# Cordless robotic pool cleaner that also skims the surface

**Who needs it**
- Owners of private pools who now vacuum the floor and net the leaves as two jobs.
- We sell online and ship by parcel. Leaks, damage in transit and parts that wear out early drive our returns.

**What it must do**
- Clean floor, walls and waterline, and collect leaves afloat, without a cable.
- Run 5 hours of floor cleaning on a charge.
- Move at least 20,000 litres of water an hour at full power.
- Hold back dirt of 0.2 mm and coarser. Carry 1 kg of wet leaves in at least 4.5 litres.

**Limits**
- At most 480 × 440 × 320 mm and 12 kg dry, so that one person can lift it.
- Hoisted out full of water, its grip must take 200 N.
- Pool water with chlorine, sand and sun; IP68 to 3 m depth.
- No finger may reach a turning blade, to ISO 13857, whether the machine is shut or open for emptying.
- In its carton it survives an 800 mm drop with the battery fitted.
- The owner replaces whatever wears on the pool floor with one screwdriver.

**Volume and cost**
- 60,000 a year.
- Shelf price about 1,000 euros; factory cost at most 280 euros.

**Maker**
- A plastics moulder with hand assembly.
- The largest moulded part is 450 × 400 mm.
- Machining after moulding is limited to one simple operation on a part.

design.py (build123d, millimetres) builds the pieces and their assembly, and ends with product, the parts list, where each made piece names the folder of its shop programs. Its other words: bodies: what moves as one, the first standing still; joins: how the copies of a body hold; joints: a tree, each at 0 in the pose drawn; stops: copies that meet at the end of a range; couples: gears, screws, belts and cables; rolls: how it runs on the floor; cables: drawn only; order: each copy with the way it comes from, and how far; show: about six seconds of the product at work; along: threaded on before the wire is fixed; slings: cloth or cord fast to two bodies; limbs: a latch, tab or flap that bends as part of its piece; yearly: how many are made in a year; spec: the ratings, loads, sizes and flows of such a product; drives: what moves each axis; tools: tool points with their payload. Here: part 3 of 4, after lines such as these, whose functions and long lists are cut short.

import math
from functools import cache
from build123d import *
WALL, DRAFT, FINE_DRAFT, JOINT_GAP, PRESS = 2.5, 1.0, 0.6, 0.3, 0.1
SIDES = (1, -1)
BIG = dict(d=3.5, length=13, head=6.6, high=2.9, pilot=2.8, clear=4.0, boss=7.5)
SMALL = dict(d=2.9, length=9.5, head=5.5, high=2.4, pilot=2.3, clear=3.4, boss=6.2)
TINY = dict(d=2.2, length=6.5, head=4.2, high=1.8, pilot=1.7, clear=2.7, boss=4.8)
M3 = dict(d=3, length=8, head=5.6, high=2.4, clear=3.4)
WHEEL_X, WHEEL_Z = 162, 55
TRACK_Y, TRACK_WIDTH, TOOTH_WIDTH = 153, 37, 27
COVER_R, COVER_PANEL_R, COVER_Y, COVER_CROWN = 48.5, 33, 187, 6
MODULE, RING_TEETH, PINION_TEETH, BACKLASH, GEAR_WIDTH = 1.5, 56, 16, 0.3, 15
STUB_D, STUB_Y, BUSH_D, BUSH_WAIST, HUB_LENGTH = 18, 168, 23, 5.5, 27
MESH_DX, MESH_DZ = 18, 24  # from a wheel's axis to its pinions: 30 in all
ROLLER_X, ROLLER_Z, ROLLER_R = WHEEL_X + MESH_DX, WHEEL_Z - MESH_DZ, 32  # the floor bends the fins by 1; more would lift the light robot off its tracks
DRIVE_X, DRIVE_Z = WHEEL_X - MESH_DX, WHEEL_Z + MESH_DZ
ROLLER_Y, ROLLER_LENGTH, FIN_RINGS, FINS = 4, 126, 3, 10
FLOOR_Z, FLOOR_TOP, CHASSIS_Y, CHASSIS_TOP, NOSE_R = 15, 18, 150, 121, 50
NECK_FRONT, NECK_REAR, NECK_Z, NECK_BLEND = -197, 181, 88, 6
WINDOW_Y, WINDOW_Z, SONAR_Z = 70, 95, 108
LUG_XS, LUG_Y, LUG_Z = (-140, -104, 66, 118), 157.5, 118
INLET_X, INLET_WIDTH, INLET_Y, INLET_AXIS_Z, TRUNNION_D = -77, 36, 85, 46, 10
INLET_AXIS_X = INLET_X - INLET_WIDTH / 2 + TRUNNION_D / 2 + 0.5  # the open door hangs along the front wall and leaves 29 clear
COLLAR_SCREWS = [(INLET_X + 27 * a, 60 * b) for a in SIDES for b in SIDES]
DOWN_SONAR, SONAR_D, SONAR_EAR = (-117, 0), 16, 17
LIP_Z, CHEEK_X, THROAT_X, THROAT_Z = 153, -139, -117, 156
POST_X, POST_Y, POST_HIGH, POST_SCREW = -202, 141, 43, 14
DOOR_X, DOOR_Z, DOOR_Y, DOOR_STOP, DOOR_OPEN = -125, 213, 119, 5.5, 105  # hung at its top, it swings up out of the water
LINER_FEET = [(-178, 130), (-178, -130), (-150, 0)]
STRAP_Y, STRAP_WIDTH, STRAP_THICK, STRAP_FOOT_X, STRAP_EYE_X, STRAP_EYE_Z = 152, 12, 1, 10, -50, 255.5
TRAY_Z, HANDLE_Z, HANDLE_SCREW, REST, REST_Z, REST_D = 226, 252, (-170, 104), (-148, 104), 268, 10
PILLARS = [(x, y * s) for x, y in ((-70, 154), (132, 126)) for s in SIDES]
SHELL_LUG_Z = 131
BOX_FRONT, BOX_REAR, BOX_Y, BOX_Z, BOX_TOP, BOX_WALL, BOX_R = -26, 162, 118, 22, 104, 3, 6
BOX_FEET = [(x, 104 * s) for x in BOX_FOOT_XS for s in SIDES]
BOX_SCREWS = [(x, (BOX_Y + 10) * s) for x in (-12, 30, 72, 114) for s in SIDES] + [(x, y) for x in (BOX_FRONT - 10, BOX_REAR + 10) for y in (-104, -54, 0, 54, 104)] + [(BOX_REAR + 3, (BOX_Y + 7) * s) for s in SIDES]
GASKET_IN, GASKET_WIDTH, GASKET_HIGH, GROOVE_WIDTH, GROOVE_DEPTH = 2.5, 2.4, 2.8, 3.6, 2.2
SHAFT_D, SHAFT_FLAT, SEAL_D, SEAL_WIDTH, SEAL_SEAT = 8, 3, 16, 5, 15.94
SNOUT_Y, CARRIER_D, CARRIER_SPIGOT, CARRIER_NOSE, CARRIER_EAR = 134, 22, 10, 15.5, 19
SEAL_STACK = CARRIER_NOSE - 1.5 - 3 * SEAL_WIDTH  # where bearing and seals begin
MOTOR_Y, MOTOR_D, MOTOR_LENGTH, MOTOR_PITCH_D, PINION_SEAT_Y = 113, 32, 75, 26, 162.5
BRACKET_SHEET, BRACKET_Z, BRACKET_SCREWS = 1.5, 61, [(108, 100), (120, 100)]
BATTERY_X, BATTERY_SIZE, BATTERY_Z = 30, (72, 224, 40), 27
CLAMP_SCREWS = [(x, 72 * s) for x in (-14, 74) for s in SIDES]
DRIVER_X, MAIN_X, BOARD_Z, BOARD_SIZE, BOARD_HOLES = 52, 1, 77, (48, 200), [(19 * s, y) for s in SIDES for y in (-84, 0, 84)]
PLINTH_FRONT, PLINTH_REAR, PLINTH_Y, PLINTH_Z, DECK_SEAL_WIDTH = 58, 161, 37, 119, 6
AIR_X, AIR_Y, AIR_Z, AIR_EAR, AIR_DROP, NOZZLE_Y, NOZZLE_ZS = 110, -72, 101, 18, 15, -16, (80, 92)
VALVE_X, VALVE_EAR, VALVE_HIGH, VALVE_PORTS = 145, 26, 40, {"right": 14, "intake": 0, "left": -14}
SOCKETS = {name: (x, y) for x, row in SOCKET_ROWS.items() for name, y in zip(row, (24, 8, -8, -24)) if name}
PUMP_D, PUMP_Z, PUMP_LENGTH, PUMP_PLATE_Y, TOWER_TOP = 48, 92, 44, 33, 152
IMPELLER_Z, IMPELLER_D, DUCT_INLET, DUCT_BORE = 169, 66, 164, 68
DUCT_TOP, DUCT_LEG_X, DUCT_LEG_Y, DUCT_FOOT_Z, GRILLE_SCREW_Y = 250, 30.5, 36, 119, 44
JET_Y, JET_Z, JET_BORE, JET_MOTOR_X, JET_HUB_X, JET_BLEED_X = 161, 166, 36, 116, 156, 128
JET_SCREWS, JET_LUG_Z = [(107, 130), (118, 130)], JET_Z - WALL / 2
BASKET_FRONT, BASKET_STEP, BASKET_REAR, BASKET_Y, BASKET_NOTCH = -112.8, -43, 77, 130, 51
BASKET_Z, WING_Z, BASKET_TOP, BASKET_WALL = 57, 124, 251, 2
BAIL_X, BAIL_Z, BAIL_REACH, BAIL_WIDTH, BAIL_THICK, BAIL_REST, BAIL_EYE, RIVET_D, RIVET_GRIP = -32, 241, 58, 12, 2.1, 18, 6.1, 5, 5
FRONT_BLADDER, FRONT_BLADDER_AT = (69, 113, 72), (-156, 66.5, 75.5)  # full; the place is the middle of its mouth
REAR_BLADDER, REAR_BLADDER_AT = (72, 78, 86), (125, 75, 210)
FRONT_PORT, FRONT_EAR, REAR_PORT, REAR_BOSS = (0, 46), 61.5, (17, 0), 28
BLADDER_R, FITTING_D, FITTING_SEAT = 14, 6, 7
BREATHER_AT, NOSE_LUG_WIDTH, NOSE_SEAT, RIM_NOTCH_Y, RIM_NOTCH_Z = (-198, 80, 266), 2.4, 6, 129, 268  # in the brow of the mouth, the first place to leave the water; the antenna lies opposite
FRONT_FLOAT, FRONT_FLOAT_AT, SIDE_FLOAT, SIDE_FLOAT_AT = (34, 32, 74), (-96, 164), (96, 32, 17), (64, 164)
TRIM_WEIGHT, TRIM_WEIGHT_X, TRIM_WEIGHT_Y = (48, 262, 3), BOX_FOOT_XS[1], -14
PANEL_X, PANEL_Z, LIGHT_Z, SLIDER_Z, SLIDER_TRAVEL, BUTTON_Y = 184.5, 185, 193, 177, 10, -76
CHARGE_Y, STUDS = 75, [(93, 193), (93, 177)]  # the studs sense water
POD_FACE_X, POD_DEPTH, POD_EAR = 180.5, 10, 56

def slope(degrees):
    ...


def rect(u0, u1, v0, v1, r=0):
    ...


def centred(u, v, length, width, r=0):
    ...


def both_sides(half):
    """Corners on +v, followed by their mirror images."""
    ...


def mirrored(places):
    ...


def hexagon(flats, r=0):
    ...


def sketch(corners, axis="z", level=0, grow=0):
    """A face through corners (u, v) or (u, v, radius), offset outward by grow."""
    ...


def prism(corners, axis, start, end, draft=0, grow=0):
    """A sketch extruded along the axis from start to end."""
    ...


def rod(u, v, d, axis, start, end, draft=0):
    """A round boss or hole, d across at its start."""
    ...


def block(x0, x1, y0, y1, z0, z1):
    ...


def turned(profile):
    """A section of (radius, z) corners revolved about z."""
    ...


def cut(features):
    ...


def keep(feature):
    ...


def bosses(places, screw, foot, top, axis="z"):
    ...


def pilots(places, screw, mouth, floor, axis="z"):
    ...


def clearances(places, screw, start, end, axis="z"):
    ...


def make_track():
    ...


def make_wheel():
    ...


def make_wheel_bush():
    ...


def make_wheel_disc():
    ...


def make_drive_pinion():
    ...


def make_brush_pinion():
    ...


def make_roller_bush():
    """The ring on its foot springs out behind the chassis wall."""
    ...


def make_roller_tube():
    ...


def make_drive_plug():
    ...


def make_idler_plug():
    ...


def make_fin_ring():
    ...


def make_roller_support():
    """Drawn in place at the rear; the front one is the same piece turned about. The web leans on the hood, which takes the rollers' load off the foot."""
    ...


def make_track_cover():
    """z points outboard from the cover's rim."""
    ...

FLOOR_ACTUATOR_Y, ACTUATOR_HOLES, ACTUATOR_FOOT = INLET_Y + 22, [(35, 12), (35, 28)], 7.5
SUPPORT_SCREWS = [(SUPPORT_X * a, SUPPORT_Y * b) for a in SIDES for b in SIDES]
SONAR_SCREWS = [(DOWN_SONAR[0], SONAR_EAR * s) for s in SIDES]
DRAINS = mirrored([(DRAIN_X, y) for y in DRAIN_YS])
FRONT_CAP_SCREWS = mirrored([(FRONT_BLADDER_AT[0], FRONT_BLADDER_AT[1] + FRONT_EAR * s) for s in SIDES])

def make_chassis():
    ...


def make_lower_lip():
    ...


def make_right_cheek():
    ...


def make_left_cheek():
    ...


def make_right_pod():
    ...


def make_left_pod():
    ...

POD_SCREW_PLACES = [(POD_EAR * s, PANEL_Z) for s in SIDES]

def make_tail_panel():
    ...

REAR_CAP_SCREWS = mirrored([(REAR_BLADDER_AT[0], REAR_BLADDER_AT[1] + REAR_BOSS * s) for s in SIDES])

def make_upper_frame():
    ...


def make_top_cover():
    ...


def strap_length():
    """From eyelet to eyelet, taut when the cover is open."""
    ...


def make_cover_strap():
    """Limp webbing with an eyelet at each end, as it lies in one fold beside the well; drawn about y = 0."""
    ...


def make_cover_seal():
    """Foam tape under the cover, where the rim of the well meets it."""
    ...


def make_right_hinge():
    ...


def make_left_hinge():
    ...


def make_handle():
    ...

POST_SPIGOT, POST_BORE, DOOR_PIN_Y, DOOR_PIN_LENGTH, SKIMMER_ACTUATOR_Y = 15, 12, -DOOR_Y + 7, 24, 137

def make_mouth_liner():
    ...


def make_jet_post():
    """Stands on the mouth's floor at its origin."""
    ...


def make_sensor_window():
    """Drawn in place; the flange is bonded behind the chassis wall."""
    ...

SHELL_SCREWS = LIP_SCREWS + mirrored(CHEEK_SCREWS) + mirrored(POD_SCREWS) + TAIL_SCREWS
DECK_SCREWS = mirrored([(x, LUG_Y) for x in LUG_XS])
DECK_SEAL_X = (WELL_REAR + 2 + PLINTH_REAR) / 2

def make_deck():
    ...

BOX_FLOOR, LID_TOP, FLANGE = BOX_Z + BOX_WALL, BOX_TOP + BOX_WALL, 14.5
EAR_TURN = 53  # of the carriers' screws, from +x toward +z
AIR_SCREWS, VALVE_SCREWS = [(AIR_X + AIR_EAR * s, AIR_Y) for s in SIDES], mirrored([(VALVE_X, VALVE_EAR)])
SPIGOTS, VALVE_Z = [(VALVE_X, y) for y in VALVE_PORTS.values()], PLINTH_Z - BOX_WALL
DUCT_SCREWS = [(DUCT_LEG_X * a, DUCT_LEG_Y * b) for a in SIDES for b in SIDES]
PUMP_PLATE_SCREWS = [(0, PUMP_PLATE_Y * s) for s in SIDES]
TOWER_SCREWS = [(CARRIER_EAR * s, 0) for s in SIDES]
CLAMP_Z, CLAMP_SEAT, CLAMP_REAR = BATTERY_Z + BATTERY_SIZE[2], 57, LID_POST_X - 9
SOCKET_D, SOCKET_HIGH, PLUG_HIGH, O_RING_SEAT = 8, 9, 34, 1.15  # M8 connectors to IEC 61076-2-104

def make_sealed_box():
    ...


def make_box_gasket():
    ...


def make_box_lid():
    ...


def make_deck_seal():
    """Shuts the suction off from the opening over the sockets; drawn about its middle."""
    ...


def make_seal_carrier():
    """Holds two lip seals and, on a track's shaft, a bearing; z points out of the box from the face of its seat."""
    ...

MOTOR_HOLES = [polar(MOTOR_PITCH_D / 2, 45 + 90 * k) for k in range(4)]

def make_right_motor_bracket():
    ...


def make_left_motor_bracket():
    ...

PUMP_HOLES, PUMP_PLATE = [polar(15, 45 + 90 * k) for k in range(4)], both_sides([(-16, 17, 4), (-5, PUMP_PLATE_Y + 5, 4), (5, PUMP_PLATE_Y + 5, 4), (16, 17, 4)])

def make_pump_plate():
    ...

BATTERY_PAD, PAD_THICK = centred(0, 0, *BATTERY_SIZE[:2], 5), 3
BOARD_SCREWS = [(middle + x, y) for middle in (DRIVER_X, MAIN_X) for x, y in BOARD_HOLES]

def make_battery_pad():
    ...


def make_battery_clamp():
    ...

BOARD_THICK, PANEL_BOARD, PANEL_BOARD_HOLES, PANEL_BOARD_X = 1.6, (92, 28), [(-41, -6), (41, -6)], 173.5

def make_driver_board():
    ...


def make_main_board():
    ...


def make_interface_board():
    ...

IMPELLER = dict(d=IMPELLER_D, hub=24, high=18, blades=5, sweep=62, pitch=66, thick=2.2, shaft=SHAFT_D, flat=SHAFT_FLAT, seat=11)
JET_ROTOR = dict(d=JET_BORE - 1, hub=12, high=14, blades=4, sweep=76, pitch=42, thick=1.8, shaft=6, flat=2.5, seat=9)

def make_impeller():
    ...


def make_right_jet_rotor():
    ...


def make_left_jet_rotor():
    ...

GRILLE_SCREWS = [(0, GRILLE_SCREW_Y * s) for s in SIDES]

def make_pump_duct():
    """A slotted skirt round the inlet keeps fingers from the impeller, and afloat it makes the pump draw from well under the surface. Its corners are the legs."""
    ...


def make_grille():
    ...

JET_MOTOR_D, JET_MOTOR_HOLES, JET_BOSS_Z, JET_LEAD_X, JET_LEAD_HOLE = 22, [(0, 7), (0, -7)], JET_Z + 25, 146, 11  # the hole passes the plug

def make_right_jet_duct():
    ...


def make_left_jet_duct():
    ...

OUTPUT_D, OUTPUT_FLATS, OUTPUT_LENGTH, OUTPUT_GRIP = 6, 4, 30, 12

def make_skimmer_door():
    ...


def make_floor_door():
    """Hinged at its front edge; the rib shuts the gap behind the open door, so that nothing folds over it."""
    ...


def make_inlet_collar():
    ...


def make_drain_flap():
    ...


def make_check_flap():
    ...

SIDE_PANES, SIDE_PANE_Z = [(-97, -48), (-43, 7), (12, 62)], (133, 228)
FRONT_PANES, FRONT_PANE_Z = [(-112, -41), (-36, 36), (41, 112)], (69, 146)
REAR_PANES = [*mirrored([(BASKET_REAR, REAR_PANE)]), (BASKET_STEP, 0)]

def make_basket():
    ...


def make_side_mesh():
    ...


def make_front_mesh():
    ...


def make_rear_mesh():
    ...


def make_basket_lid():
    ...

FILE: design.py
def make_bail():
    """Drawn about its pivots, with its bar toward +x; the flange of the bar is for the fingers."""
    half, inner = BAIL_WIDTH / 2, BASKET_Y + 0.3
    bow = rect(-half - 5, BAIL_REACH, -inner, inner, 1.5)
    with BuildPart() as bail:
        add([prism(bow, "z", 0, half * s, FINE_DRAFT, BAIL_THICK).cut(prism(bow, "z", 0, half * s, -FINE_DRAFT)) for s in SIDES])
        add(prism(both_sides([(BAIL_REACH + 1, inner - 3), (BAIL_REACH + 5, inner - 3, 3), (BAIL_REACH + 14, 40, 60)]), "z", -BAIL_THICK / 2, BAIL_THICK / 2))
        keep(prism([(-half, -half, half - 0.1), (100, -half), (100, half), (-half, half, half - 0.1)], "y", -140, 140))
        cut(rod(0, 0, BAIL_EYE, "y", -140, 140))
    return bail.part


# Buoyancy. Each bladder is a soft cup, welded over the rim of its cap, which the air pump fills or sucks flat
BLADDER_WALL, CAP_RIM = 0.9, 5


def bladder(size):
    """Stands on its mouth at z = 0."""
    with BuildPart() as cup:
        for inset, mode in ((0, Mode.ADD), (BLADDER_WALL, Mode.SUBTRACT)):
            body = prism(centred(0, 0, *size[:2], BLADDER_R), "z", 0, size[2] - inset, DRAFT, -inset)
            add(body.fillet(10 - inset, body.edges().group_by(Axis.Z)[-1]), mode=mode)
    return cup.part


def bladder_cap(size, port, lugs, holes):
    plan = centred(0, 0, *size[:2], BLADDER_R)
    with BuildPart() as cap:
        add([prism(plan, "z", -WALL, 0), *lugs, rod(*port, FITTING_D + 4.4, "z", 0, FITTING_SEAT - WALL, DRAFT)])
        add(prism(plan, "z", 0, CAP_RIM, DRAFT, -BLADDER_WALL).cut(prism(plan, "z", 0, CAP_RIM, -DRAFT, -BLADDER_WALL - 1.8)))
        cut([rod(*port, FITTING_D - PRESS, "z", -WALL, FITTING_SEAT), *holes])
    return cap.part


def make_front_bladder():
    return bladder(FRONT_BLADDER)


def make_rear_bladder():
    return bladder(REAR_BLADDER)


def make_front_cap():
    ears = prism(centred(0, 0, 16, 2 * FRONT_EAR + 9, 4), "z", -WALL, 0)
    return bladder_cap(FRONT_BLADDER, FRONT_PORT, [ears], clearances(mirrored([(0, FRONT_EAR)]), SMALL, -WALL, 0))


def make_rear_cap():
    places, tray = mirrored([(0, REAR_BOSS)]), REAR_BLADDER_AT[2] - TRAY_Z
    return bladder_cap(REAR_BLADDER, REAR_PORT, bosses(places, SMALL, -1, tray), pilots(places, SMALL, tray, -WALL))


def trim_float(size):
    with BuildPart() as foam:
        Box(*size, align=(Align.CENTER, Align.CENTER, Align.MAX))
    return foam.part


def make_front_float():
    return trim_float(FRONT_FLOAT)


def make_side_float():
    return trim_float(SIDE_FLOAT)


TRIM_PLAN, TRIM_HOLE = centred(0, 0, *TRIM_WEIGHT[:2], 4), 14
TRIM_HOLES = [(0, y - TRIM_WEIGHT_Y) for x, y in BOX_FEET if x == TRIM_WEIGHT_X]


def make_trim_weight():
    """Lies round two feet of the box, and brings the centre of mass under the centre of buoyancy."""
    with BuildPart() as weight:
        extrude(sketch(TRIM_PLAN), TRIM_WEIGHT[2], dir=(0, 0, 1))
        cut([rod(x, y, TRIM_HOLE, "z", 0, TRIM_WEIGHT[2]) for x, y in TRIM_HOLES])
    return weight.part


# Controls, drawn in place
CONTROL_POD, POD_BACK, POD_WALL = centred(0, PANEL_Z, PANEL_BOARD[0] + 8, PANEL_BOARD[1] + 7, 4), POD_FACE_X - POD_DEPTH, 2
PANEL_BOARD_SCREWS = [(y, PANEL_Z + z) for y, z in PANEL_BOARD_HOLES]


def make_control_pod():
    with BuildPart() as pod:
        add(prism(CONTROL_POD, "x", POD_BACK, POD_FACE_X, DRAFT))
        add(prism(centred(0, PANEL_Z, 2 * POD_EAR + 9, 9, 4), "x", POD_BACK, POD_BACK + WALL))
        add([rod(y, z, 8, "x", POD_BACK + WALL, POD_FACE_X - 5, DRAFT) for y, z in POD_SCREW_PLACES])
        add(prism(centred(0, LIGHT_Z, 80, 4, 1.9), "x", POD_FACE_X, PANEL_X + WALL, DRAFT))  # light bar
        cut([prism(CONTROL_POD, "x", POD_BACK, POD_FACE_X - POD_WALL, DRAFT, -POD_WALL), *clearances(POD_SCREW_PLACES, SMALL, POD_BACK, POD_FACE_X, "x")])
        cut([rod(y, z, SMALL["head"] + 0.7, "x", POD_BACK, POD_BACK + WALL, DRAFT) for y, z in POD_SCREW_PLACES])
    return pod.part


def make_pod_lid():
    with BuildPart() as lid:
        add(prism(CONTROL_POD, "x", POD_BACK - POD_WALL, POD_BACK))
        add(prism(CONTROL_POD, "x", POD_BACK, POD_BACK + 1.5, 3, -POD_WALL - 0.08).cut(prism(CONTROL_POD, "x", POD_BACK, POD_BACK + 2, grow=-POD_WALL - 1.4)))
        add([rod(y, z, TINY["boss"], "x", POD_BACK - 1, end, DRAFT) for y, z in PANEL_BOARD_SCREWS for end in (POD_BACK - 4, PANEL_BOARD_X)] + [rod(0, PANEL_Z, 11, "x", POD_BACK - 1, POD_BACK - 8, DRAFT)])
        cut([*pilots(PANEL_BOARD_SCREWS, TINY, PANEL_BOARD_X, POD_BACK - 2.7, "x"), rod(0, PANEL_Z, 7.4, "x", POD_BACK, POD_BACK - 9, FINE_DRAFT)])  # the leads are potted in the neck
    return lid.part


SLIDER_PAD, SLIDER_BACK, SLIDER_POCKET = centred(0, 0, 30, 8, 1), POD_FACE_X + 0.6, POD_FACE_X + 2  # the pad is squeezed by a third


def make_mode_slider():
    with BuildPart() as slider:
        add(prism(centred(0, SLIDER_Z, 14 + 4 * SLIDER_TRAVEL, 12, 2), "x", SLIDER_BACK, PANEL_X))
        add(prism(centred(0, SLIDER_Z, 12, 6.2, 1), "x", PANEL_X, PANEL_X + 5.5))
        fillet(slider.edges().group_by(Axis.X)[-1], 0.8)
        cut([prism(centred(0, SLIDER_Z, 30.2, 8.2, 1), "x", SLIDER_BACK, SLIDER_POCKET), rod(0, SLIDER_Z, 4 - PRESS, "x", SLIDER_BACK, SLIDER_POCKET + 3), rod(0, SLIDER_Z, 2.6, "x", SLIDER_BACK, PANEL_X + 3.5)])
    return slider.part


def make_slider_pad():
    with BuildPart() as pad:
        extrude(sketch(SLIDER_PAD), PAD_THICK, dir=(0, 0, 1))
    return pad.part


STUD_D, STUD_LENGTH, STUD_HEAD, STUD_HEAD_HIGH = 4, 11, 6.4, 1.6
STUD = [(0, -STUD_LENGTH), (STUD_D / 2 - 0.4, -STUD_LENGTH), (STUD_D / 2, 0.4 - STUD_LENGTH), (STUD_D / 2, 0), (STUD_HEAD / 2, 0), (STUD_HEAD / 2, STUD_HEAD_HIGH - 0.4), (STUD_HEAD / 2 - 0.4, STUD_HEAD_HIGH), (0, STUD_HEAD_HIGH)]


def make_contact_stud():
    with BuildPart() as stud:
        revolve(sketch(STUD, "y"), Axis.Z)
    return stud.part


# Bought parts, to their catalogue sizes
def pan_screw(size):
    r, head, high, length = size["d"] / 2, size["head"] / 2, size["high"], size["length"]
    point = [(0.3, -length), (r, 1.6 * r - length)] if "pilot" in size else [(r - 0.35, -length), (r, 0.35 - length)]
    with BuildPart() as screw:
        revolve(sketch([(0, -length), *point, (r, 0), (head, 0), (head, high * 0.55), (head * 0.66, high), (0, high)], "y"), Axis.Z)
        with Locations((0, 0, high)):
            Box(head, 0.7, high, mode=Mode.SUBTRACT)
            Box(0.7, head, high, mode=Mode.SUBTRACT)
    return screw.part


def make_big_screw():
    return pan_screw(BIG)


def make_small_screw():
    return pan_screw(SMALL)


def make_tiny_screw():
    return pan_screw(TINY)


def make_machine_screw():
    return pan_screw(M3)


def ring_of(bore, outside, width):
    with BuildPart() as part:
        with BuildSketch():
            Circle(outside / 2)
            Circle(bore / 2, mode=Mode.SUBTRACT)
        extrude(amount=width)
    return part.part


def make_lip_seal():
    r, bore = SEAL_D / 2, SHAFT_D / 2
    with BuildPart() as seal:
        revolve(sketch([(r, 0), (r, SEAL_WIDTH), (r - 1.2, SEAL_WIDTH), (r - 1.2, 1.4), (bore + 1.6, 1.4), (bore + 1.4, 4.2), (bore + 0.4, 4.2), (bore, 3.6), (bore, 3.2), (bore + 0.6, 0)], "y"), Axis.Z)
    return seal.part


def make_bearing_outer():
    return ring_of(11, SEAL_D, SEAL_WIDTH)


def make_bearing_inner():
    return ring_of(SHAFT_D + 0.02, 10.6, SEAL_WIDTH)


def o_ring(bore, cord):
    with BuildPart() as ring_part:
        Torus((bore + cord) / 2, cord / 2)
    return ring_part.part

def make_carrier_o_ring():
    return o_ring(CARRIER_D, 2)


def make_socket_o_ring():
    return o_ring(SOCKET_D, 1.5)


def disc(d, high):
    with BuildPart() as part:
        Cylinder(d / 2, high, align=(Align.CENTER, Align.CENTER, Align.MIN))
        chamfer(part.edges().filter_by(GeomType.CIRCLE), 0.2)
    return part.part


def make_slider_magnet():
    return disc(4, 3)


def make_door_pin():
    return disc(4, DOOR_PIN_LENGTH)


def make_lid_socket():
    """Stands on the lid at z = 0; its plain bore takes the plug."""
    with BuildPart() as socket:
        add([rod(0, 0, SOCKET_D, "z", -10, 0), prism(hexagon(12.2, 1), "z", 0, 3), rod(0, 0, 10, "z", 3, SOCKET_HIGH)])
        cut(rod(0, 0, SOCKET_D, "z", 3, SOCKET_HIGH))
    return socket.part


def make_lead_plug():
    """Moulded on its lead; drawn from the foot of its socket."""
    with BuildPart() as plug:
        revolve(sketch([(0, 3.6), (3.6, 3.6), (4, 4), (4, SOCKET_HIGH), (5, SOCKET_HIGH), (5, 16), (4.4, 16), (4.4, 26), (3, PLUG_HIGH), (0, PLUG_HIGH)], "y"), Axis.Z)
    return plug.part


def make_box_vent():
    with BuildPart() as vent:
        add([rod(0, 0, SOCKET_D, "z", -10, 0), prism(hexagon(12.2, 1), "z", 0, 6)])
        cut(rod(0, 0, 4, "z", -10, 3))
    return vent.part


def make_socket_nut():
    with BuildPart() as nut:
        add(prism(hexagon(10), "z", 0, 2.5))
        cut(rod(0, 0, SOCKET_D, "z", 0, 2.5))
    return nut.part


def make_charging_socket():
    """Two pins, off centre beside a key, in a threaded collar that holds the charger's plug."""
    with BuildPart() as socket:
        add([rod(0, 0, 10, "z", -17, -9), rod(0, 0, 12, "z", -9, 10), prism(hexagon(15, 1), "z", 0, 2.5)])
        cut(rod(0, 0, 8.4, "z", 2.5, 10).cut(block(-0.8, 0.8, 3.2, 5, 0, 10)))
        add([rod(1.8 * s, -1, 1, "z", 2.5, 8.5) for s in SIDES])
    return socket.part


def make_grommet():
    with BuildPart() as grommet:
        add([rod(0, 0, JET_LEAD_HOLE + 0.3, "z", 0, -5), rod(0, 0, JET_LEAD_HOLE + 3, "z", 0, 1.5)])
        cut(rod(0, 0, 4, "z", -5, 1.5))
    return grommet.part


def make_push_rivet():
    r = RIVET_D / 2
    with BuildPart() as rivet:
        revolve(sketch([(0, 1.2), (r + 1.5, 1.2), (r + 2.5, 0.5), (r + 2.5, 0), (r, 0), (r, -RIVET_GRIP), (r + 0.5, -RIVET_GRIP), (r - 0.8, -RIVET_GRIP - 3), (0, -RIVET_GRIP - 3)], "y"), Axis.Z)
    return rivet.part


def make_lock_nut():
    with BuildPart() as nut:
        add(prism(hexagon(15), "z", 0, 4))
        cut(rod(0, 0, 12, "z", 0, 4))
    return nut.part


def make_button():
    with BuildPart() as button:
        revolve(sketch([(0, -17), (5, -17), (5, -9), (6, -9), (6, 0), (8, 0), (7, 1.5), (4.5, 1.5), (4.5, 2.5, 0.6), (0, 2.5)], "y"), Axis.Z)
    return button.part


def motor_case(d, length, pilot, holes, shaft, face=0):
    """Its front face at z = 0; tapped holes in the face at z = face."""
    with BuildPart() as case:
        revolve(sketch([(0, -length), (d / 2, -length, 1), (d / 2, -length * 0.45), (d / 2 - 0.4, -length * 0.45), (d / 2 - 0.4, 1 - length * 0.45), (d / 2, 1 - length * 0.45), (d / 2, 0, 0.5), (pilot / 2, 0), (pilot / 2, 1.5), (0, 1.5)], "y"), Axis.Z)
        cut([rod(x, y, M3["d"], "z", face, face + (8 if face else -8)) for x, y in holes] + [rod(0, 0, shaft + 0.06, "z", -20, 2)])
    return case.part


def motor_shaft(d, flat, end, flat_length):
    with BuildPart() as shaft:
        add(rod(0, 0, d, "z", -20, end))
        chamfer(shaft.edges().group_by(Axis.Z)[-1], 0.3)
        cut([block(flat, d, -d, d, end - flat_length, end), rod(0, 0, M3["d"], "z", end, end - 8)])
    return shaft.part


DRIVE_SHAFT, PUMP_SHAFT, JET_SHAFT = PINION_SEAT_Y - MOTOR_Y, IMPELLER_Z + IMPELLER["seat"] - PUMP_Z - PUMP_LENGTH, 2 + JET_ROTOR["seat"]


def make_gearmotor():
    return motor_case(MOTOR_D, MOTOR_LENGTH, 16, MOTOR_HOLES, SHAFT_D)


def make_gearmotor_shaft():
    return motor_shaft(SHAFT_D, SHAFT_FLAT, DRIVE_SHAFT, 13)


def make_pump_motor():
    return motor_case(PUMP_D, PUMP_LENGTH, 16, PUMP_HOLES, SHAFT_D, -PUMP_LENGTH)


def make_pump_shaft():
    return motor_shaft(SHAFT_D, SHAFT_FLAT, PUMP_SHAFT, IMPELLER["seat"] + 0.5)


def make_jet_motor():
    return motor_case(JET_MOTOR_D, JET_HUB_X - JET_MOTOR_X, 10, JET_MOTOR_HOLES, JET_ROTOR["shaft"], JET_MOTOR_X - JET_HUB_X)


def make_jet_shaft():
    return motor_shaft(JET_ROTOR["shaft"], JET_ROTOR["flat"], JET_SHAFT, JET_ROTOR["seat"] + 0.3)


def make_door_actuator():
    """Its output stands along -y from the origin."""
    with BuildPart() as case:
        add([prism(rect(-10, 30, -10, 10, 2), "y", 0, 36), prism(rect(29, 39, 3, 33, 2), "z", -ACTUATOR_FOOT, WALL - ACTUATOR_FOOT)])
        cut([*clearances(ACTUATOR_HOLES, SMALL, -10, 0), rod(0, 0, OUTPUT_D + 0.06, "y", 0, 8)])
    return case.part


def make_door_output():
    with BuildPart() as output:
        add(rod(0, 0, OUTPUT_D, "y", 8, -OUTPUT_LENGTH))
        cut([block(OUTPUT_FLATS / 2 * s, 4 * s, -OUTPUT_LENGTH, OUTPUT_GRIP + 0.3 - OUTPUT_LENGTH, -4, 4) for s in SIDES])
    return output.part


def make_battery():
    with BuildPart() as pack:
        Box(*BATTERY_SIZE, align=(Align.CENTER, Align.CENTER, Align.MIN))
        fillet(pack.edges().filter_by(Axis.X), 8)
    return pack.part


def make_air_pump():
    """Hangs under z = 0."""
    with BuildPart() as pump:
        add([rod(0, -AIR_DROP, 27, "y", 22, -30), prism(centred(0, 0, 2 * AIR_EAR + 8, 12, 3), "z", 0, -2), *(rod(0, z - AIR_Z, 3.6, "y", 22, 30) for z in NOZZLE_ZS)])
        cut(clearances([(AIR_EAR * s, 0) for s in SIDES], SMALL, 0, -2))
    return pump.part


def make_valve_block():
    """Hangs under z = 0; its three barbed ports pass up through the lid, each in an O-ring."""
    with BuildPart() as valves:
        add([prism(centred(0, 0, 22, 42, 2), "z", 0, -VALVE_HIGH), prism(centred(0, 0, 9, 2 * VALVE_EAR + 8, 3), "z", 0, -2)])
        with Locations(*[(0, y) for y in VALVE_PORTS.values()]):
            add([rod(0, 0, SOCKET_D, "z", 0, BOX_WALL), Pos(0, 0, BOX_WALL) * barbed(AIR_HOSE - 1.6, 11)])
        add([rod(NOZZLE_Y, z - VALVE_Z, 3.6, "x", -11, -17) for z in NOZZLE_ZS])
        cut(clearances([(0, VALVE_EAR * s) for s in SIDES], SMALL, 0, -2))
    return valves.part


def make_gap_pad():
    """Wound round the pump's motor, it leads the heat into the wet wall of the tower."""
    return ring_of(PUMP_D, PUMP_D + 2.2, 28)


def make_breather():
    """A capsule with a membrane that passes air and no water; its spigot goes down from z = 0."""
    with BuildPart() as breather:
        revolve(sketch([(0, -NOSE_SEAT), (FITTING_D / 2 - 0.4, -NOSE_SEAT), (FITTING_D / 2, 0.6 - NOSE_SEAT), (FITTING_D / 2, 0), (5.5, 0), (5.5, 30, 2), (0, 30)], "y"), Axis.Z)
        add(Pos(0, 0, -NOSE_SEAT) * Rot(180, 0, 0) * barbed(AIR_HOSE - 1.6, 7))
    return breather.part


def make_antenna():
    with BuildPart() as antenna:
        revolve(sketch([(0, -NOSE_SEAT - 2), (FITTING_D / 2 - 0.6, -NOSE_SEAT - 2), (FITTING_D / 2, -NOSE_SEAT), (FITTING_D / 2, 0), (4.5, 0), (4, 32, 2), (0, 32)], "y"), Axis.Z)
    return antenna.part


def make_front_sonar():
    """Listens along -z."""
    with BuildPart() as sonar:
        revolve(sketch([(0, 0), (SONAR_D / 2, 0, 0.5), (SONAR_D / 2, 14, 1), (3, 14), (3, 17), (0, 17)], "y"), Axis.Z)
    return sonar.part


def make_floor_sonar():
    with BuildPart() as sonar:
        add([make_front_sonar(), prism(centred(0, 0, 8, 2 * SONAR_EAR + 8, 3.9), "z", 10, 12)])
        cut(clearances([(0, SONAR_EAR * s) for s in SIDES], SMALL, 10, 12))
    return sonar.part


def barbed(d, length):
    """A spigot along z, with two barbs that stand 0.15 proud."""
    r = d / 2
    barbs = [corner for z in (length / 3, 2 * length / 3) for corner in ((r, z - 0.6), (r + 0.15, z - 0.6), (r, z + 0.6))]
    return turned([(0, 0), (r, 0), *barbs, (r, length - 0.5), (r - 0.5, length), (0, length)])


def fitting(spigot, hose, arms):
    """A barbed hose fitting: its spigot goes down from z = 0, its arms lie along x."""
    level, reach = hose / 2 + 3, hose + 8
    with BuildPart() as part:
        add([Rot(180, 0, 0) * barbed(spigot, FITTING_SEAT), rod(0, 0, spigot + 2.4, "z", 0, 1.5), rod(0, 0, hose + 1.5, "z", 0, level + hose / 2)])
        add([Pos(hose / 2 * way, 0, level) * Rot(0, 90 * way, 0) * barbed(hose - 1.6, reach - hose / 2) for way in arms])
        cut([rod(0, 0, spigot - 3, "z", -FITTING_SEAT, 0), rod(0, 0, hose - 3, "z", 0, level + 1), *(rod(0, level, hose - 3.6, "x", 0, reach * way) for way in arms)])
    return part.part


AIR_HOSE, JET_HOSE = 6, 8


def make_air_elbow():
    return fitting(FITTING_D, AIR_HOSE, [1])


def make_air_tee():
    return fitting(FITTING_D, AIR_HOSE, SIDES)


def make_jet_elbow():
    return fitting(POST_BORE + 1.2 * PRESS, JET_HOSE, [1])


# Places
def facing(at, way, x_dir=None):
    return Location(Plane(at, x_dir=x_dir or ((0, 1, 0) if way[0] else (1, 0, 0)), z_dir=way))


def outboard(x, y, z, side, turn=0):
    """On that side, with z pointing outboard, turned from +x toward +z."""
    return facing((x, y * side, z), (0, side, 0)) * Rot(0, 0, -side * turn)


def on_top(places, z):
    return [Pos(x, y, z) for x, y in places]


def beneath(places, z):
    return [facing((x, y, z), (0, 0, -1)) for x, y in places]


def in_mesh(dx, dz):
    """The turn of a pinion that stands so far from its wheel's axis."""
    return math.degrees(math.atan2(dz, dx)) * (1 - RING_TEETH / PINION_TEETH)


def on_basket_wall(x, y, height, way):
    """The middle of a mesh panel inside the basket; (x, y) lies on the outside of the rim, and the wall faces that way."""
    z = sum(height) / 2
    inset = BASKET_WALL + (BASKET_TOP - z) * slope(DRAFT)
    return facing((x + way[0] * inset, y + way[1] * inset, z), (*way, slope(DRAFT)))


def at_wheels(y):
    return [outboard(WHEEL_X * end, y, WHEEL_Z, side) for end, side in CORNERS]


def at_rollers(y):
    return [outboard(ROLLER_X * end, y, ROLLER_Z, side, ROLLER_TURNS[end]) for end, side in CORNERS]


def at_drives(y, turn=0):
    return [outboard(DRIVE_X, y, DRIVE_Z, side, turn) for side in SIDES]


def at_jets(x):
    return [facing((x, JET_Y * side, JET_Z), (-1, 0, 0)) for side in SIDES]


def in_brow(side):
    """On the inner face of the lug on that side, with z pointing to the middle."""
    x, y, z = BREATHER_AT
    return facing((x, (y - NOSE_LUG_WIDTH) * side, z), (0, -side, 0))


def on_tail(x, places):
    return [facing((x, y, z), (1, 0, 0)) for y, z in places]


HERE = Location()
CORNERS = [(end, side) for side in SIDES for end in SIDES]  # right rear, right front, left rear, left front
DRIVE_TURN, ROLLER_END = in_mesh(-MESH_DX, MESH_DZ), ROLLER_Y + ROLLER_LENGTH
ROLLER_TURNS = {end: in_mesh(MESH_DX * end, -MESH_DZ) + teeth * 360 / PINION_TEETH for end, teeth in ((1, -2), (-1, 1))}  # at rest, on two rows of fins
FIN_PLACES = [outboard(ROLLER_X * end, (ROLLER_Y if side > 0 else -ROLLER_END) + k * ROLLER_LENGTH / FIN_RINGS, ROLLER_Z, 1, ROLLER_TURNS[end] + 60 * (k % 2)) for end, side in CORNERS for k in range(FIN_RINGS)]
CARRIERS = at_drives(SNOUT_Y, EAR_TURN) + [Pos(0, 0, TOWER_TOP)]
OUTPUTS = [Pos(DOOR_X, SKIMMER_ACTUATOR_Y, DOOR_Z), Pos(INLET_AXIS_X, FLOOR_ACTUATOR_Y, INLET_AXIS_Z)]
ACTUATORS = [OUTPUTS[0] * Rot(0, 90, 0), OUTPUTS[1]]
LEAD_SOCKETS = [place for name, place in SOCKETS.items() if name not in ("antenna", "vent")]
RIVETS = [outboard(BAIL_X, BASKET_Y + BAIL_THICK + 0.7, BAIL_Z, side) for side in SIDES] + on_top(mirrored([(STRAP_FOOT_X, STRAP_Y)]), TRAY_Z + RIVET_GRIP)
POSTS = mirrored([(POST_X, POST_Y)])
FRONT_BLADDERS = [place * Rot(0, 0, 90 - 90 * side) for side, place in zip(SIDES, on_top(mirrored([FRONT_BLADDER_AT[:2]]), FRONT_BLADDER_AT[2]))]
REAR_BLADDERS = beneath(mirrored([REAR_BLADDER_AT[:2]]), REAR_BLADDER_AT[2])
FRONT_PORTS = [place * Rot(0, 0, -30 * side) for side, place in zip(SIDES, beneath(mirrored([(FRONT_BLADDER_AT[0], FRONT_BLADDER_AT[1] + FRONT_PORT[1])]), FRONT_BLADDER_AT[2] - WALL))]
REAR_PORTS = [place * Pos(*REAR_PORT, -WALL) * Rot(180, 0, 90) for place in REAR_BLADDERS]
PUMP_FACE, BOARD_TOP = PUMP_Z + PUMP_LENGTH, BOARD_Z + BOARD_THICK

if __name__ == "__main__":
    big_screw, small_screw, tiny_screw, machine_screw = make_big_screw(), make_small_screw(), make_tiny_screw(), make_machine_screw()
    track, track_cover, wheel, wheel_bush, wheel_disc = make_track(), make_track_cover(), make_wheel(), make_wheel_bush(), make_wheel_disc()
    drive_pinion, brush_pinion, roller_bush, roller_tube, fin_ring = make_drive_pinion(), make_brush_pinion(), make_roller_bush(), make_roller_tube(), make_fin_ring()
    drive_plug, idler_plug, roller_support, drain_flap, jet_post = make_drive_plug(), make_idler_plug(), make_roller_support(), make_drain_flap(), make_jet_post()
    gearmotor, gearmotor_shaft, jet_motor, jet_shaft, actuator, output = make_gearmotor(), make_gearmotor_shaft(), make_jet_motor(), make_jet_shaft(), make_door_actuator(), make_door_output()
    carrier, lip_seal, carrier_o_ring, bearing_outer, bearing_inner = make_seal_carrier(), make_lip_seal(), make_carrier_o_ring(), make_bearing_outer(), make_bearing_inner()
    lid_socket, lead_plug, socket_o_ring, socket_nut, lock_nut, grommet = make_lid_socket(), make_lead_plug(), make_socket_o_ring(), make_socket_nut(), make_lock_nut(), make_grommet()
    air_elbow, air_tee, jet_elbow, push_rivet = make_air_elbow(), make_air_tee(), make_jet_elbow(), make_push_rivet()
    front_bladder, rear_bladder, front_cap, rear_cap, front_float, side_float = make_front_bladder(), make_rear_bladder(), make_front_cap(), make_rear_cap(), make_front_float(), make_side_float()
    side_mesh, rear_mesh, cover_strap, contact_stud = make_side_mesh(), make_rear_mesh(), make_cover_strap(), make_contact_stud()
    assembly = Compound(children=[
        HERE * make_chassis(),  # Chassis
        *[outboard(0, TRACK_Y, WHEEL_Z, side) * track for side in SIDES],  # Track
        *[outboard(0, COVER_Y, WHEEL_Z, side) * track_cover for side in SIDES],  # Track cover
        *[place * wheel for place in at_wheels(TRACK_Y)],  # Wheel
        *[place * wheel_bush for place in at_wheels(TRACK_Y)],  # Wheel bush
        *[place * wheel_disc for place in at_wheels(TRACK_Y)],  # Wheel disc
        *[place * big_screw for place in at_wheels(STUB_Y + WALL)],  # Wheel screw
        *[place * drive_pinion for place in at_drives(TRACK_Y, DRIVE_TURN)],  # Drive pinion
        *[place * machine_screw for place in at_drives(PINION_SEAT_Y + 2)],  # Pinion screw
        *[place * brush_pinion for place in at_rollers(TRACK_Y)],  # Brush pinion
        *[place * roller_bush for place in at_rollers(TRACK_Y)],  # Roller bush
        *[place * roller_tube for place in at_rollers(ROLLER_Y)],  # Roller tube
        *[place * drive_plug for place in at_rollers(ROLLER_END)],  # Drive plug
        *[place * Rot(180, 0, 0) * idler_plug for place in at_rollers(ROLLER_Y)],  # Idler plug
        *[place * fin_ring for place in FIN_PLACES],  # Fin ring
        *[Rot(0, 0, turn) * roller_support for turn in (0, 180)],  # Roller support
        *[place * big_screw for place in beneath(SUPPORT_SCREWS, FLOOR_Z - WALL)],  # Support screw
        *[place * drain_flap for place in on_top(DRAINS, FLOOR_Z)],  # Drain flap
        Pos(INLET_AXIS_X, 0, INLET_AXIS_Z) * make_floor_door(),  # Floor door
        HERE * make_inlet_collar(),  # Inlet collar
        *[place * small_screw for place in on_top(COLLAR_SCREWS, INLET_AXIS_Z + WALL)],  # Collar screw
        *[place * actuator for place in ACTUATORS],  # Door actuator
        *[place * output for place in OUTPUTS],  # Actuator output
        *[place * Pos(x, y, WALL - ACTUATOR_FOOT) * small_screw for place in ACTUATORS for x, y in ACTUATOR_HOLES],  # Actuator screw
        Pos(*DOWN_SONAR, FLOOR_Z) * make_floor_sonar(),  # Floor sonar
        *[place * small_screw for place in on_top(SONAR_SCREWS, FLOOR_Z + 12)],  # Sonar screw
        HERE * make_sensor_window(),  # Sensor window
        facing((NECK_FRONT + 2.8, 0, SONAR_Z), (1, 0, 0)) * make_front_sonar(),  # Front sonar
        HERE * make_sealed_box(),  # Sealed box
        *[place * big_screw for place in beneath(BOX_FEET, BOX_Z - WALL)],  # Box screw
        Pos(0, 0, BOX_TOP - GROOVE_DEPTH) * make_box_gasket(),  # Box gasket
        HERE * make_box_lid(),  # Box lid
        *[place * big_screw for place in on_top(BOX_SCREWS, LID_TOP)],  # Lid screw
        HERE * make_right_motor_bracket(),  # Right motor bracket
        HERE * make_left_motor_bracket(),  # Left motor bracket
        *[place * big_screw for place in on_top(mirrored(BRACKET_SCREWS), BRACKET_Z + BRACKET_SHEET)],  # Bracket screw
        *[place * gearmotor for place in at_drives(MOTOR_Y)],  # Gearmotor
        *[place * gearmotor_shaft for place in at_drives(MOTOR_Y, DRIVE_TURN)],  # Gearmotor shaft
        *[place * Pos(x, y) * machine_screw for place in at_drives(MOTOR_Y + BRACKET_SHEET) for x, y in MOTOR_HOLES],  # Gearmotor screw
        *[place * carrier for place in CARRIERS],  # Seal carrier
        *[place * Pos(0, 0, SEAL_STACK + k * SEAL_WIDTH) * lip_seal for place in CARRIERS for k in (1, 2)],  # Lip seal
        *[place * Pos(0, 0, SEAL_STACK) * bearing_outer for place in CARRIERS[:2]],  # Bearing outer ring
        *[place * Pos(0, 0, SEAL_STACK) * bearing_inner for place in CARRIERS[:2]],  # Bearing inner ring
        *[place * Pos(0, 0, -1.4) * carrier_o_ring for place in CARRIERS],  # Carrier O-ring
        *[place * Pos(x, y, WALL) * small_screw for place in CARRIERS for x, y in TOWER_SCREWS],  # Carrier screw
        Pos(BATTERY_X, 0, BOX_FLOOR) * make_battery_pad(),  # Battery pad
        Pos(BATTERY_X, 0, BATTERY_Z) * make_battery(),  # Battery
        HERE * make_battery_clamp(),  # Battery clamp
        *[place * big_screw for place in on_top(CLAMP_SCREWS, CLAMP_SEAT + WALL)],  # Clamp screw
        Pos(DRIVER_X, 0, BOARD_Z) * make_driver_board(),  # Driver board
        Pos(MAIN_X, 0, BOARD_Z) * make_main_board(),  # Main board
        *[place * small_screw for place in on_top(BOARD_SCREWS, BOARD_TOP)],  # Board screw
        Pos(AIR_X, AIR_Y, AIR_Z) * make_air_pump(),  # Air pump
        Pos(VALVE_X, 0, VALVE_Z) * make_valve_block(),  # Valve block
        *[place * small_screw for place in beneath(AIR_SCREWS, AIR_Z - 2) + beneath(VALVE_SCREWS, VALVE_Z - 2)],  # Air unit screw
        *[place * socket_o_ring for place in on_top(SPIGOTS, VALVE_Z + O_RING_SEAT / 2)],  # Port O-ring
        *[place * lid_socket for place in on_top(LEAD_SOCKETS, PLINTH_Z)],  # Lid socket
        *[place * lead_plug for place in on_top(LEAD_SOCKETS, PLINTH_Z)],  # Lead plug
        Pos(*SOCKETS["antenna"], PLINTH_Z) * lid_socket,  # Coax socket
        Pos(*SOCKETS["antenna"], PLINTH_Z) * lead_plug,  # Coax plug
        Pos(*SOCKETS["vent"], PLINTH_Z) * make_box_vent(),  # Box vent
        *[place * socket_o_ring for place in on_top(SOCKETS.values(), PLINTH_Z - O_RING_SEAT / 2)],  # Socket O-ring
        *[place * socket_nut for place in beneath(SOCKETS.values(), VALVE_Z)],  # Socket nut
        Pos(DECK_SEAL_X, 0, CHASSIS_TOP - PAD_THICK) * make_deck_seal(),  # Deck seal
        Pos(0, 0, PUMP_FACE) * make_pump_motor(),  # Pump motor
        Pos(0, 0, PUMP_FACE) * make_pump_shaft(),  # Pump shaft
        Pos(0, 0, PUMP_FACE - 29) * make_gap_pad(),  # Gap pad
        Pos(0, 0, PUMP_Z - BRACKET_SHEET) * make_pump_plate(),  # Pump plate
        *[place * machine_screw for place in beneath(PUMP_HOLES, PUMP_Z - BRACKET_SHEET)],  # Pump motor screw
        *[place * small_screw for place in beneath(PUMP_PLATE_SCREWS, PUMP_Z - BRACKET_SHEET)],  # Pump plate screw
        Pos(0, 0, IMPELLER_Z) * make_impeller(),  # Impeller
        Pos(0, 0, IMPELLER_Z + IMPELLER["seat"] + 2) * machine_screw,  # Impeller screw
        HERE * make_pump_duct(),  # Pump duct
        *[place * big_screw for place in on_top(DUCT_SCREWS, DUCT_FOOT_Z + WALL)],  # Duct screw
        HERE * make_grille(),  # Grille
        *[place * small_screw for place in on_top(GRILLE_SCREWS, DUCT_TOP + WALL)],  # Grille screw
        *[place * front_bladder for place in FRONT_BLADDERS],  # Front bladder
        *[place * front_cap for place in FRONT_BLADDERS],  # Front cap
        *[place * rear_bladder for place in REAR_BLADDERS],  # Rear bladder
        *[place * rear_cap for place in REAR_BLADDERS],  # Rear cap
        *[place * small_screw for place in on_top(FRONT_CAP_SCREWS, FRONT_BLADDER_AT[2]) + on_top(REAR_CAP_SCREWS, TRAY_Z + WALL)],  # Cap screw
        *[place * front_float for place in on_top(mirrored([FRONT_FLOAT_AT]), TRAY_Z)],  # Front float
        *[place * side_float for place in on_top(mirrored([SIDE_FLOAT_AT]), TRAY_Z)],  # Side float
        Pos(TRIM_WEIGHT_X, TRIM_WEIGHT_Y, BOX_Z - TRIM_WEIGHT[2]) * make_trim_weight(),  # Trim weight
        *[place * air_elbow for place in FRONT_PORTS],  # Air elbow
        *[place * air_tee for place in REAR_PORTS],  # Air tee
        HERE * make_deck(),  # Deck
        *[place * big_screw for place in beneath(DECK_SCREWS, LUG_Z)],  # Deck screw
        HERE * make_lower_lip(),  # Lower lip
        HERE * make_right_cheek(),  # Right cheek
        HERE * make_left_cheek(),  # Left cheek
        HERE * make_right_pod(),  # Right pod
        HERE * make_left_pod(),  # Left pod
        HERE * make_tail_panel(),  # Tail panel
        *[place * small_screw for place in on_top(SHELL_SCREWS, SHELL_LUG_Z + WALL)],  # Shell screw
        HERE * make_right_jet_duct(),  # Right jet duct
        HERE * make_left_jet_duct(),  # Left jet duct
        *[place * small_screw for place in on_top(mirrored(JET_SCREWS), JET_LUG_Z + WALL)],  # Jet duct screw
        *[place * jet_motor for place in at_jets(JET_MOTOR_X)],  # Jet motor
        *[place * jet_shaft for place in at_jets(JET_MOTOR_X)],  # Jet shaft
        *[place * Pos(x, y) * Rot(180, 0, 0) * machine_screw for place in at_jets(JET_HUB_X + WALL) for x, y in JET_MOTOR_HOLES],  # Jet motor screw
        at_jets(JET_MOTOR_X - 2)[0] * make_right_jet_rotor(),  # Right jet rotor
        at_jets(JET_MOTOR_X - 2)[1] * make_left_jet_rotor(),  # Left jet rotor
        *[place * machine_screw for place in at_jets(JET_MOTOR_X - JET_SHAFT - 2)],  # Jet rotor screw
        *[place * Rot(0, 0, 180) * jet_elbow for place in on_top(mirrored([(JET_BLEED_X, JET_Y)]), JET_BOSS_Z)],  # Bleed elbow
        *[place * grommet for place in on_top(mirrored([(JET_LEAD_X, JET_Y)]), JET_BOSS_Z)],  # Grommet
        HERE * make_mouth_liner(),  # Mouth liner
        *[place * big_screw for place in beneath(LINER_FEET, CHASSIS_TOP)],  # Liner screw
        *[place * jet_post for place in on_top(POSTS, LIP_Z)],  # Jet post
        *[place * Pos(POST_SCREW, 0) * small_screw for place in beneath(POSTS, LIP_Z - WALL - 0.5)],  # Post screw
        *[place * jet_elbow for place in beneath(POSTS, LIP_Z - 6)],  # Post elbow
        Pos(DOOR_X, 0, DOOR_Z) * make_skimmer_door(),  # Skimmer door
        facing((DOOR_X, DOOR_PIN_Y, DOOR_Z), (0, -1, 0)) * make_door_pin(),  # Door pin
        in_brow(-1) * make_breather(),  # Breather
        in_brow(1) * make_antenna(),  # Antenna
        HERE * make_control_pod(),  # Control pod
        HERE * make_pod_lid(),  # Pod lid
        *[place * Rot(180, 0, 0) * small_screw for place in on_tail(POD_BACK + WALL, POD_SCREW_PLACES)],  # Pod screw
        facing((PANEL_BOARD_X, 0, PANEL_Z), (1, 0, 0)) * make_interface_board(),  # Interface board
        *[place * tiny_screw for place in on_tail(PANEL_BOARD_X + BOARD_THICK, PANEL_BOARD_SCREWS)],  # Interface screw
        HERE * make_mode_slider(),  # Mode slider
        facing((SLIDER_POCKET - PAD_THICK, 0, SLIDER_Z), (1, 0, 0)) * make_slider_pad(),  # Slider pad
        facing((SLIDER_POCKET, 0, SLIDER_Z), (1, 0, 0)) * make_slider_magnet(),  # Slider magnet
        facing((PANEL_X + WALL, BUTTON_Y, PANEL_Z), (1, 0, 0)) * make_button(),  # Button
        facing((PANEL_X + WALL, CHARGE_Y, PANEL_Z), (1, 0, 0)) * make_charging_socket(),  # Charging socket
        *[facing((PANEL_X, y, PANEL_Z), (-1, 0, 0)) * lock_nut for y in (BUTTON_Y, CHARGE_Y)],  # Panel nut
        *[place * contact_stud for place in on_tail(PANEL_X + WALL, STUDS)],  # Contact stud
        HERE * make_upper_frame(),  # Upper frame
        *[place * big_screw for place in on_top(PILLARS, TRAY_Z + WALL)],  # Frame screw
        HERE * make_handle(),  # Handle
        *[place * big_screw for place in on_top(mirrored([HANDLE_SCREW]), HANDLE_Z + 2 * WALL)],  # Handle screw
        HERE * make_top_cover(),  # Top cover
        HERE * make_cover_seal(),  # Cover seal
        HERE * make_right_hinge(),  # Right hinge
        HERE * make_left_hinge(),  # Left hinge
        *[Pos(0, STRAP_Y * side) * cover_strap for side in SIDES],  # Cover strap
        *[place * small_screw for place in beneath(mirrored([(STRAP_EYE_X, STRAP_Y)]), STRAP_EYE_Z - 2)],  # Strap screw
        HERE * make_basket(),  # Basket
        HERE * make_basket_lid(),  # Basket lid
        Pos(BAIL_X, 0, BAIL_Z) * Rot(0, 180 + BAIL_REST, 0) * make_bail(),  # Bail
        *[place * push_rivet for place in RIVETS],  # Push rivet
        *[on_basket_wall((SIDE_PANES[0][0] + SIDE_PANES[-1][1]) / 2, BASKET_Y * side, SIDE_PANE_Z, (0, -side)) * side_mesh for side in SIDES],  # Side mesh
        on_basket_wall(BASKET_FRONT, 0, FRONT_PANE_Z, (1, 0)) * make_front_mesh(),  # Front mesh
        *[on_basket_wall(x, y, SIDE_PANE_Z, (-1, 0)) * rear_mesh for x, y in REAR_PANES],  # Rear mesh
        facing((INLET_X, 0, BASKET_Z + BASKET_WALL), (0, 0, -1)) * make_check_flap(),  # Check flap
    ])


def made(material, finish, *names, **facts):
    return {name: {"folder": name.lower().replace(" ", "_"), "material": material, "finish": finish, **facts} for name in names}


def bought(kind, *names, **facts):
    return {name: {"bought": kind, **facts} for name in names}


def tapped(holes, mouth, way):
    return [{"male": False, "d": M3["d"], "pitch": 0.5, "from": [x, y, mouth], "to": [x, y, mouth + 8 * way]} for x, y in holes]


def thread(male, d, pitch, start, end):
    return {"male": male, "d": d, "pitch": pitch, "from": [0, 0, start], "to": [0, 0, end]}

def unit(kind, case, shaft, grams, shaft_grams, case_threads=(), shaft_end=None):
    """A motor or actuator: its fixed and its moving part."""
    shaft_threads = tapped([(0, 0)], shaft_end, -1) if shaft_end else []
    return {**bought(kind, case, finish="black paint", grams=grams, threads=list(case_threads)), **bought(kind, shaft, finish="stainless steel", material="stainless steel 316", grams=shaft_grams, threads=shaft_threads)}


def copies(name, *numbers):
    return [f"{name}-{n}" for n in numbers]


def every(name, count):
    return copies(name, *range(1, count + 1))


def one(*names):
    return [f"{name}-1" for name in names]


def fin_rings(n):
    return every("Fin ring", FIN_RINGS * n)[-FIN_RINGS:]


def put(names, way=None, travel=30, **words):
    return {"put": names, **({"from": list(way), "travel": travel} if way else {}), **words}


def group(name, *steps):
    return {"group": name, "steps": list(steps)}


def hinge(name, at, axis, **words):
    return {"name": name, "type": "hinge", "on": "chassis", "moves": name, "at": list(at), "axis": list(axis), **words}


PALE, DARK, GREY, BLACK, WHITE = "#b4d7dc plastic", "#232325 plastic", "#6c6c6e plastic", "#1b1b1c plastic", "#e6e6e0 plastic"
A4 = dict(finish="stainless steel", material="stainless steel 316")
UP, DOWN, AHEAD, ASTERN, RIGHT, LEFT = (0, 0, 1), (0, 0, -1), (-1, 0, 0), (1, 0, 0), (0, 1, 0), (0, -1, 0)
HANDS = [(1, "right", RIGHT, LEFT), (2, "left", LEFT, RIGHT)]  # number, name, outboard, inboard
CORNER_NAMES = [f"{hand} {end}" for hand in ("right", "left") for end in ("rear", "front")]
SOCKET_THREADS, PLUG_THREADS = [thread(True, SOCKET_D, 0.5, 0, -10), thread(False, SOCKET_D, 1, SOCKET_HIGH, 3)], [thread(True, SOCKET_D, 1, SOCKET_HIGH, 4)]
BASKET_WAY = (slope(FINE_DRAFT), 0, 1)  # along the front wall of the well

PIECES = {
    **made("ASA", PALE, "Upper frame", "Lower lip", "Right cheek", "Left cheek"),
    **made("ASA", DARK, "Top cover", "Mouth liner", "Handle", "Grille", "Pump duct", "Deck", "Inlet collar", "Battery clamp"),
    **made("ASA", GREY, "Chassis", "Right pod", "Left pod", "Tail panel", "Track cover"),
    **made("TPU", GREY, "Track"),
    **made("TPE", "#58585a plastic", "Fin ring"),
    **made("acetal (POM)", GREY, "Wheel", "Wheel disc", "Drive plug", "Idler plug", "Roller support", "Mode slider"),
    **made("acetal (POM)", WHITE, "Drive pinion", "Brush pinion", "Seal carrier"),
    **made("acetal (POM)", DARK, "Jet post", "Right hinge", "Left hinge"),
    **made("HDPE", WHITE, "Wheel bush", "Roller bush"),
    **made("TPE", "#3a3a3c plastic", "Front bladder", "Rear bladder"),
    **made("PVC", GREY, "Roller tube"),
    **made("PP-GF30", BLACK, "Sealed box", "Box lid", "Right jet duct", "Left jet duct", "Skimmer door", "Floor door", "Bail"),
    **made("PA6-GF30", BLACK, "Impeller", "Right jet rotor", "Left jet rotor"),
    **made("PP", DARK, "Front cap", "Rear cap"),
    **made("PP", GREY, "Basket", "Basket lid"),
    **made("fabric", "white fabric", "Side mesh", "Front mesh", "Rear mesh"),
    **made("PC", BLACK, "Sensor window"),
    **made("PC", "clear", "Control pod", "Pod lid"),
    **made("silicone", "grey rubber", "Box gasket", "Check flap"),
    **made("rubber EPDM", "black rubber", "Drain flap"),
    **made("foam", "black foam", "Battery pad", "Slider pad", "Front float", "Side float", "Deck seal"),
    **made("galvanised steel DX51D", "zinc steel", "Right motor bracket", "Left motor bracket", "Pump plate"),
    **made("stainless steel 316", "stainless steel", "Contact stud", "Trim weight"),
    **made("FR4", "#1f6b3a plastic", "Driver board", "Main board", "Interface board"),
    **bought("TAPPING 3.5x13", "Wheel screw", "Support screw", "Box screw", "Lid screw", "Bracket screw", "Clamp screw", "Duct screw", "Deck screw", "Liner screw", "Frame screw", "Handle screw", **A4),
    **bought("TAPPING 2.9x9.5", "Collar screw", "Actuator screw", "Sonar screw", "Carrier screw", "Board screw", "Air unit screw", "Pump plate screw", "Grille screw", "Shell screw", "Jet duct screw", "Post screw", "Pod screw", "Cap screw", "Strap screw", **A4),
    **bought("TAPPING 2.2x6.5", "Interface screw", **A4),
    **bought("ISO7045 M3x8", "Pinion screw", "Gearmotor screw", "Pump motor screw", "Impeller screw", "Jet motor screw", "Jet rotor screw", **A4),
    **bought("grooved pin ISO 8741 4 x 24", "Door pin", grams=2.4, **A4),
    **bought("BEARING 688", "Bearing outer ring", "Bearing inner ring"),
    **bought("ORING 22x2", "Carrier O-ring", material="rubber EPDM"),
    **bought("ORING 8x1.5", "Socket O-ring", "Port O-ring", material="rubber EPDM"),
    **bought("keyed panel socket M8, IP68, 4 A, with pigtail", "Lid socket", grams=6, threads=SOCKET_THREADS, **A4),
    **bought("keyed moulded plug M8, IP68, 4 A", "Lead plug", finish=BLACK, grams=5, threads=PLUG_THREADS),
    **bought("coaxial panel socket M8, 50 ohm, IP68, with U.FL pigtail", "Coax socket", grams=6, threads=SOCKET_THREADS, **A4),
    **bought("coaxial moulded plug M8, 50 ohm, IP68", "Coax plug", finish=BLACK, grams=5, threads=PLUG_THREADS),
    **bought("membrane vent M8, IP68, that bursts outward at 0.3 bar", "Box vent", finish=BLACK, material="PA6", grams=1.5, threads=SOCKET_THREADS[:1]),
    **bought("lock nut M8 x 0.5", "Socket nut", finish="brass", material="brass C360", grams=0.8, threads=[thread(False, SOCKET_D, 0.5, 0, 2.5)]),
    **bought("keyed two-pin panel socket M12, 30 V 5 A, IP68 when open", "Charging socket", finish=BLACK, grams=8, threads=[thread(True, 12, 1.5, 0, -9)]),
    **bought("potted antenna 2.4 GHz, IP68, with its cable", "Antenna", finish=BLACK, grams=4),
    **bought("PTFE membrane breather with a barb for 4 mm bore, 5 L/min at 0.07 bar, tight against water to 0.6 bar", "Breather", finish=WHITE, material="PP", grams=2),
    **bought("slit rubber grommet for a hole of 11 and a cable of 4", "Grommet", finish="black rubber", material="rubber EPDM", grams=0.7),
    **bought("nylon push rivet 5 mm, grip 5", "Push rivet", finish=BLACK, material="PA6", grams=0.3),
    **bought(f"polyester webbing lanyard 12 x 1 x {strap_length()}, with two eyelets", "Cover strap", finish="black fabric", material="fabric", grams=4),
    **bought("self-adhesive tape 8 x 4 of soft, semi-closed EPDM foam", "Cover seal", finish="black foam", material="foam", grams=3),
    **bought("self-adhesive thermal gap pad 1 mm, 2 W/m K", "Gap pad", finish="grey rubber", material="silicone", grams=12),
    **bought("lock nut M12 x 1.5, polyamide", "Panel nut", finish=BLACK, material="PA6", grams=1, threads=[thread(False, 12, 1.5, 0, 4)]),
    **bought("MAGNET 4x3", "Slider magnet", finish="black paint"),
    **bought("rotary shaft lip seal 8 x 16 x 5", "Lip seal", finish="black rubber", material="rubber FKM", grams=1.2),
    **unit("brushless planetary gear motor 32 mm, 24 V 15 W, 40:1, 0.65 N m at 122 rpm, with Hall encoder and driver", "Gearmotor", "Gearmotor shaft", 300, 28, tapped(MOTOR_HOLES, 0, -1), DRIVE_SHAFT),
    **unit("brushless outer-rotor motor 48 mm in a closed case, 24 V 75 W, 0.25 N m at 2800 rpm, with Hall encoder and driver", "Pump motor", "Pump shaft", 370, 25, tapped(PUMP_HOLES, -PUMP_LENGTH, 1), PUMP_SHAFT),
    **unit("potted brushless wet motor 22 mm, 24 V 12 W, 0.025 N m at 3600 rpm, IP68, with Hall encoder and driver", "Jet motor", "Jet shaft", 78, 5, tapped(JET_MOTOR_HOLES, JET_MOTOR_X - JET_HUB_X, 1), JET_SHAFT),
    **unit("sealed geared servo actuator 5 V 3 W, 0.4 N m, IP68, with potentiometer", "Door actuator", "Actuator output", 60, 5),
    **bought("lithium-ion battery 6S4P 21.6 V 10 Ah with protection circuit and thermistor", "Battery", finish="blue plastic", grams=1300),
    **bought("diaphragm air pump 24 V 4 W, 4 L/min", "Air pump", finish=BLACK, grams=70),
    **bought("two three-way solenoid valves on a manifold, 24 V 2 W each, shut when dead, with a relief valve of 0.1 bar across the pump", "Valve block", finish=BLACK, grams=56),
    **bought("potted ultrasonic sensor 5 V, 16 mm, IP68", "Front sonar", finish=BLACK, grams=9),
    **bought("potted ultrasonic sensor 5 V, 16 mm, IP68, flanged", "Floor sonar", finish=BLACK, grams=10),
    **bought("sealed push button 12 mm, 24 V 2 A, IP68", "Button", finish=BLACK, grams=6, threads=[thread(True, 12, 1.5, 0, -9)]),
    **bought("barbed hose elbow for 4 mm bore", "Air elbow", finish=WHITE, material="PP", grams=1),
    **bought("barbed hose tee for 4 mm bore", "Air tee", finish=WHITE, material="PP", grams=1),
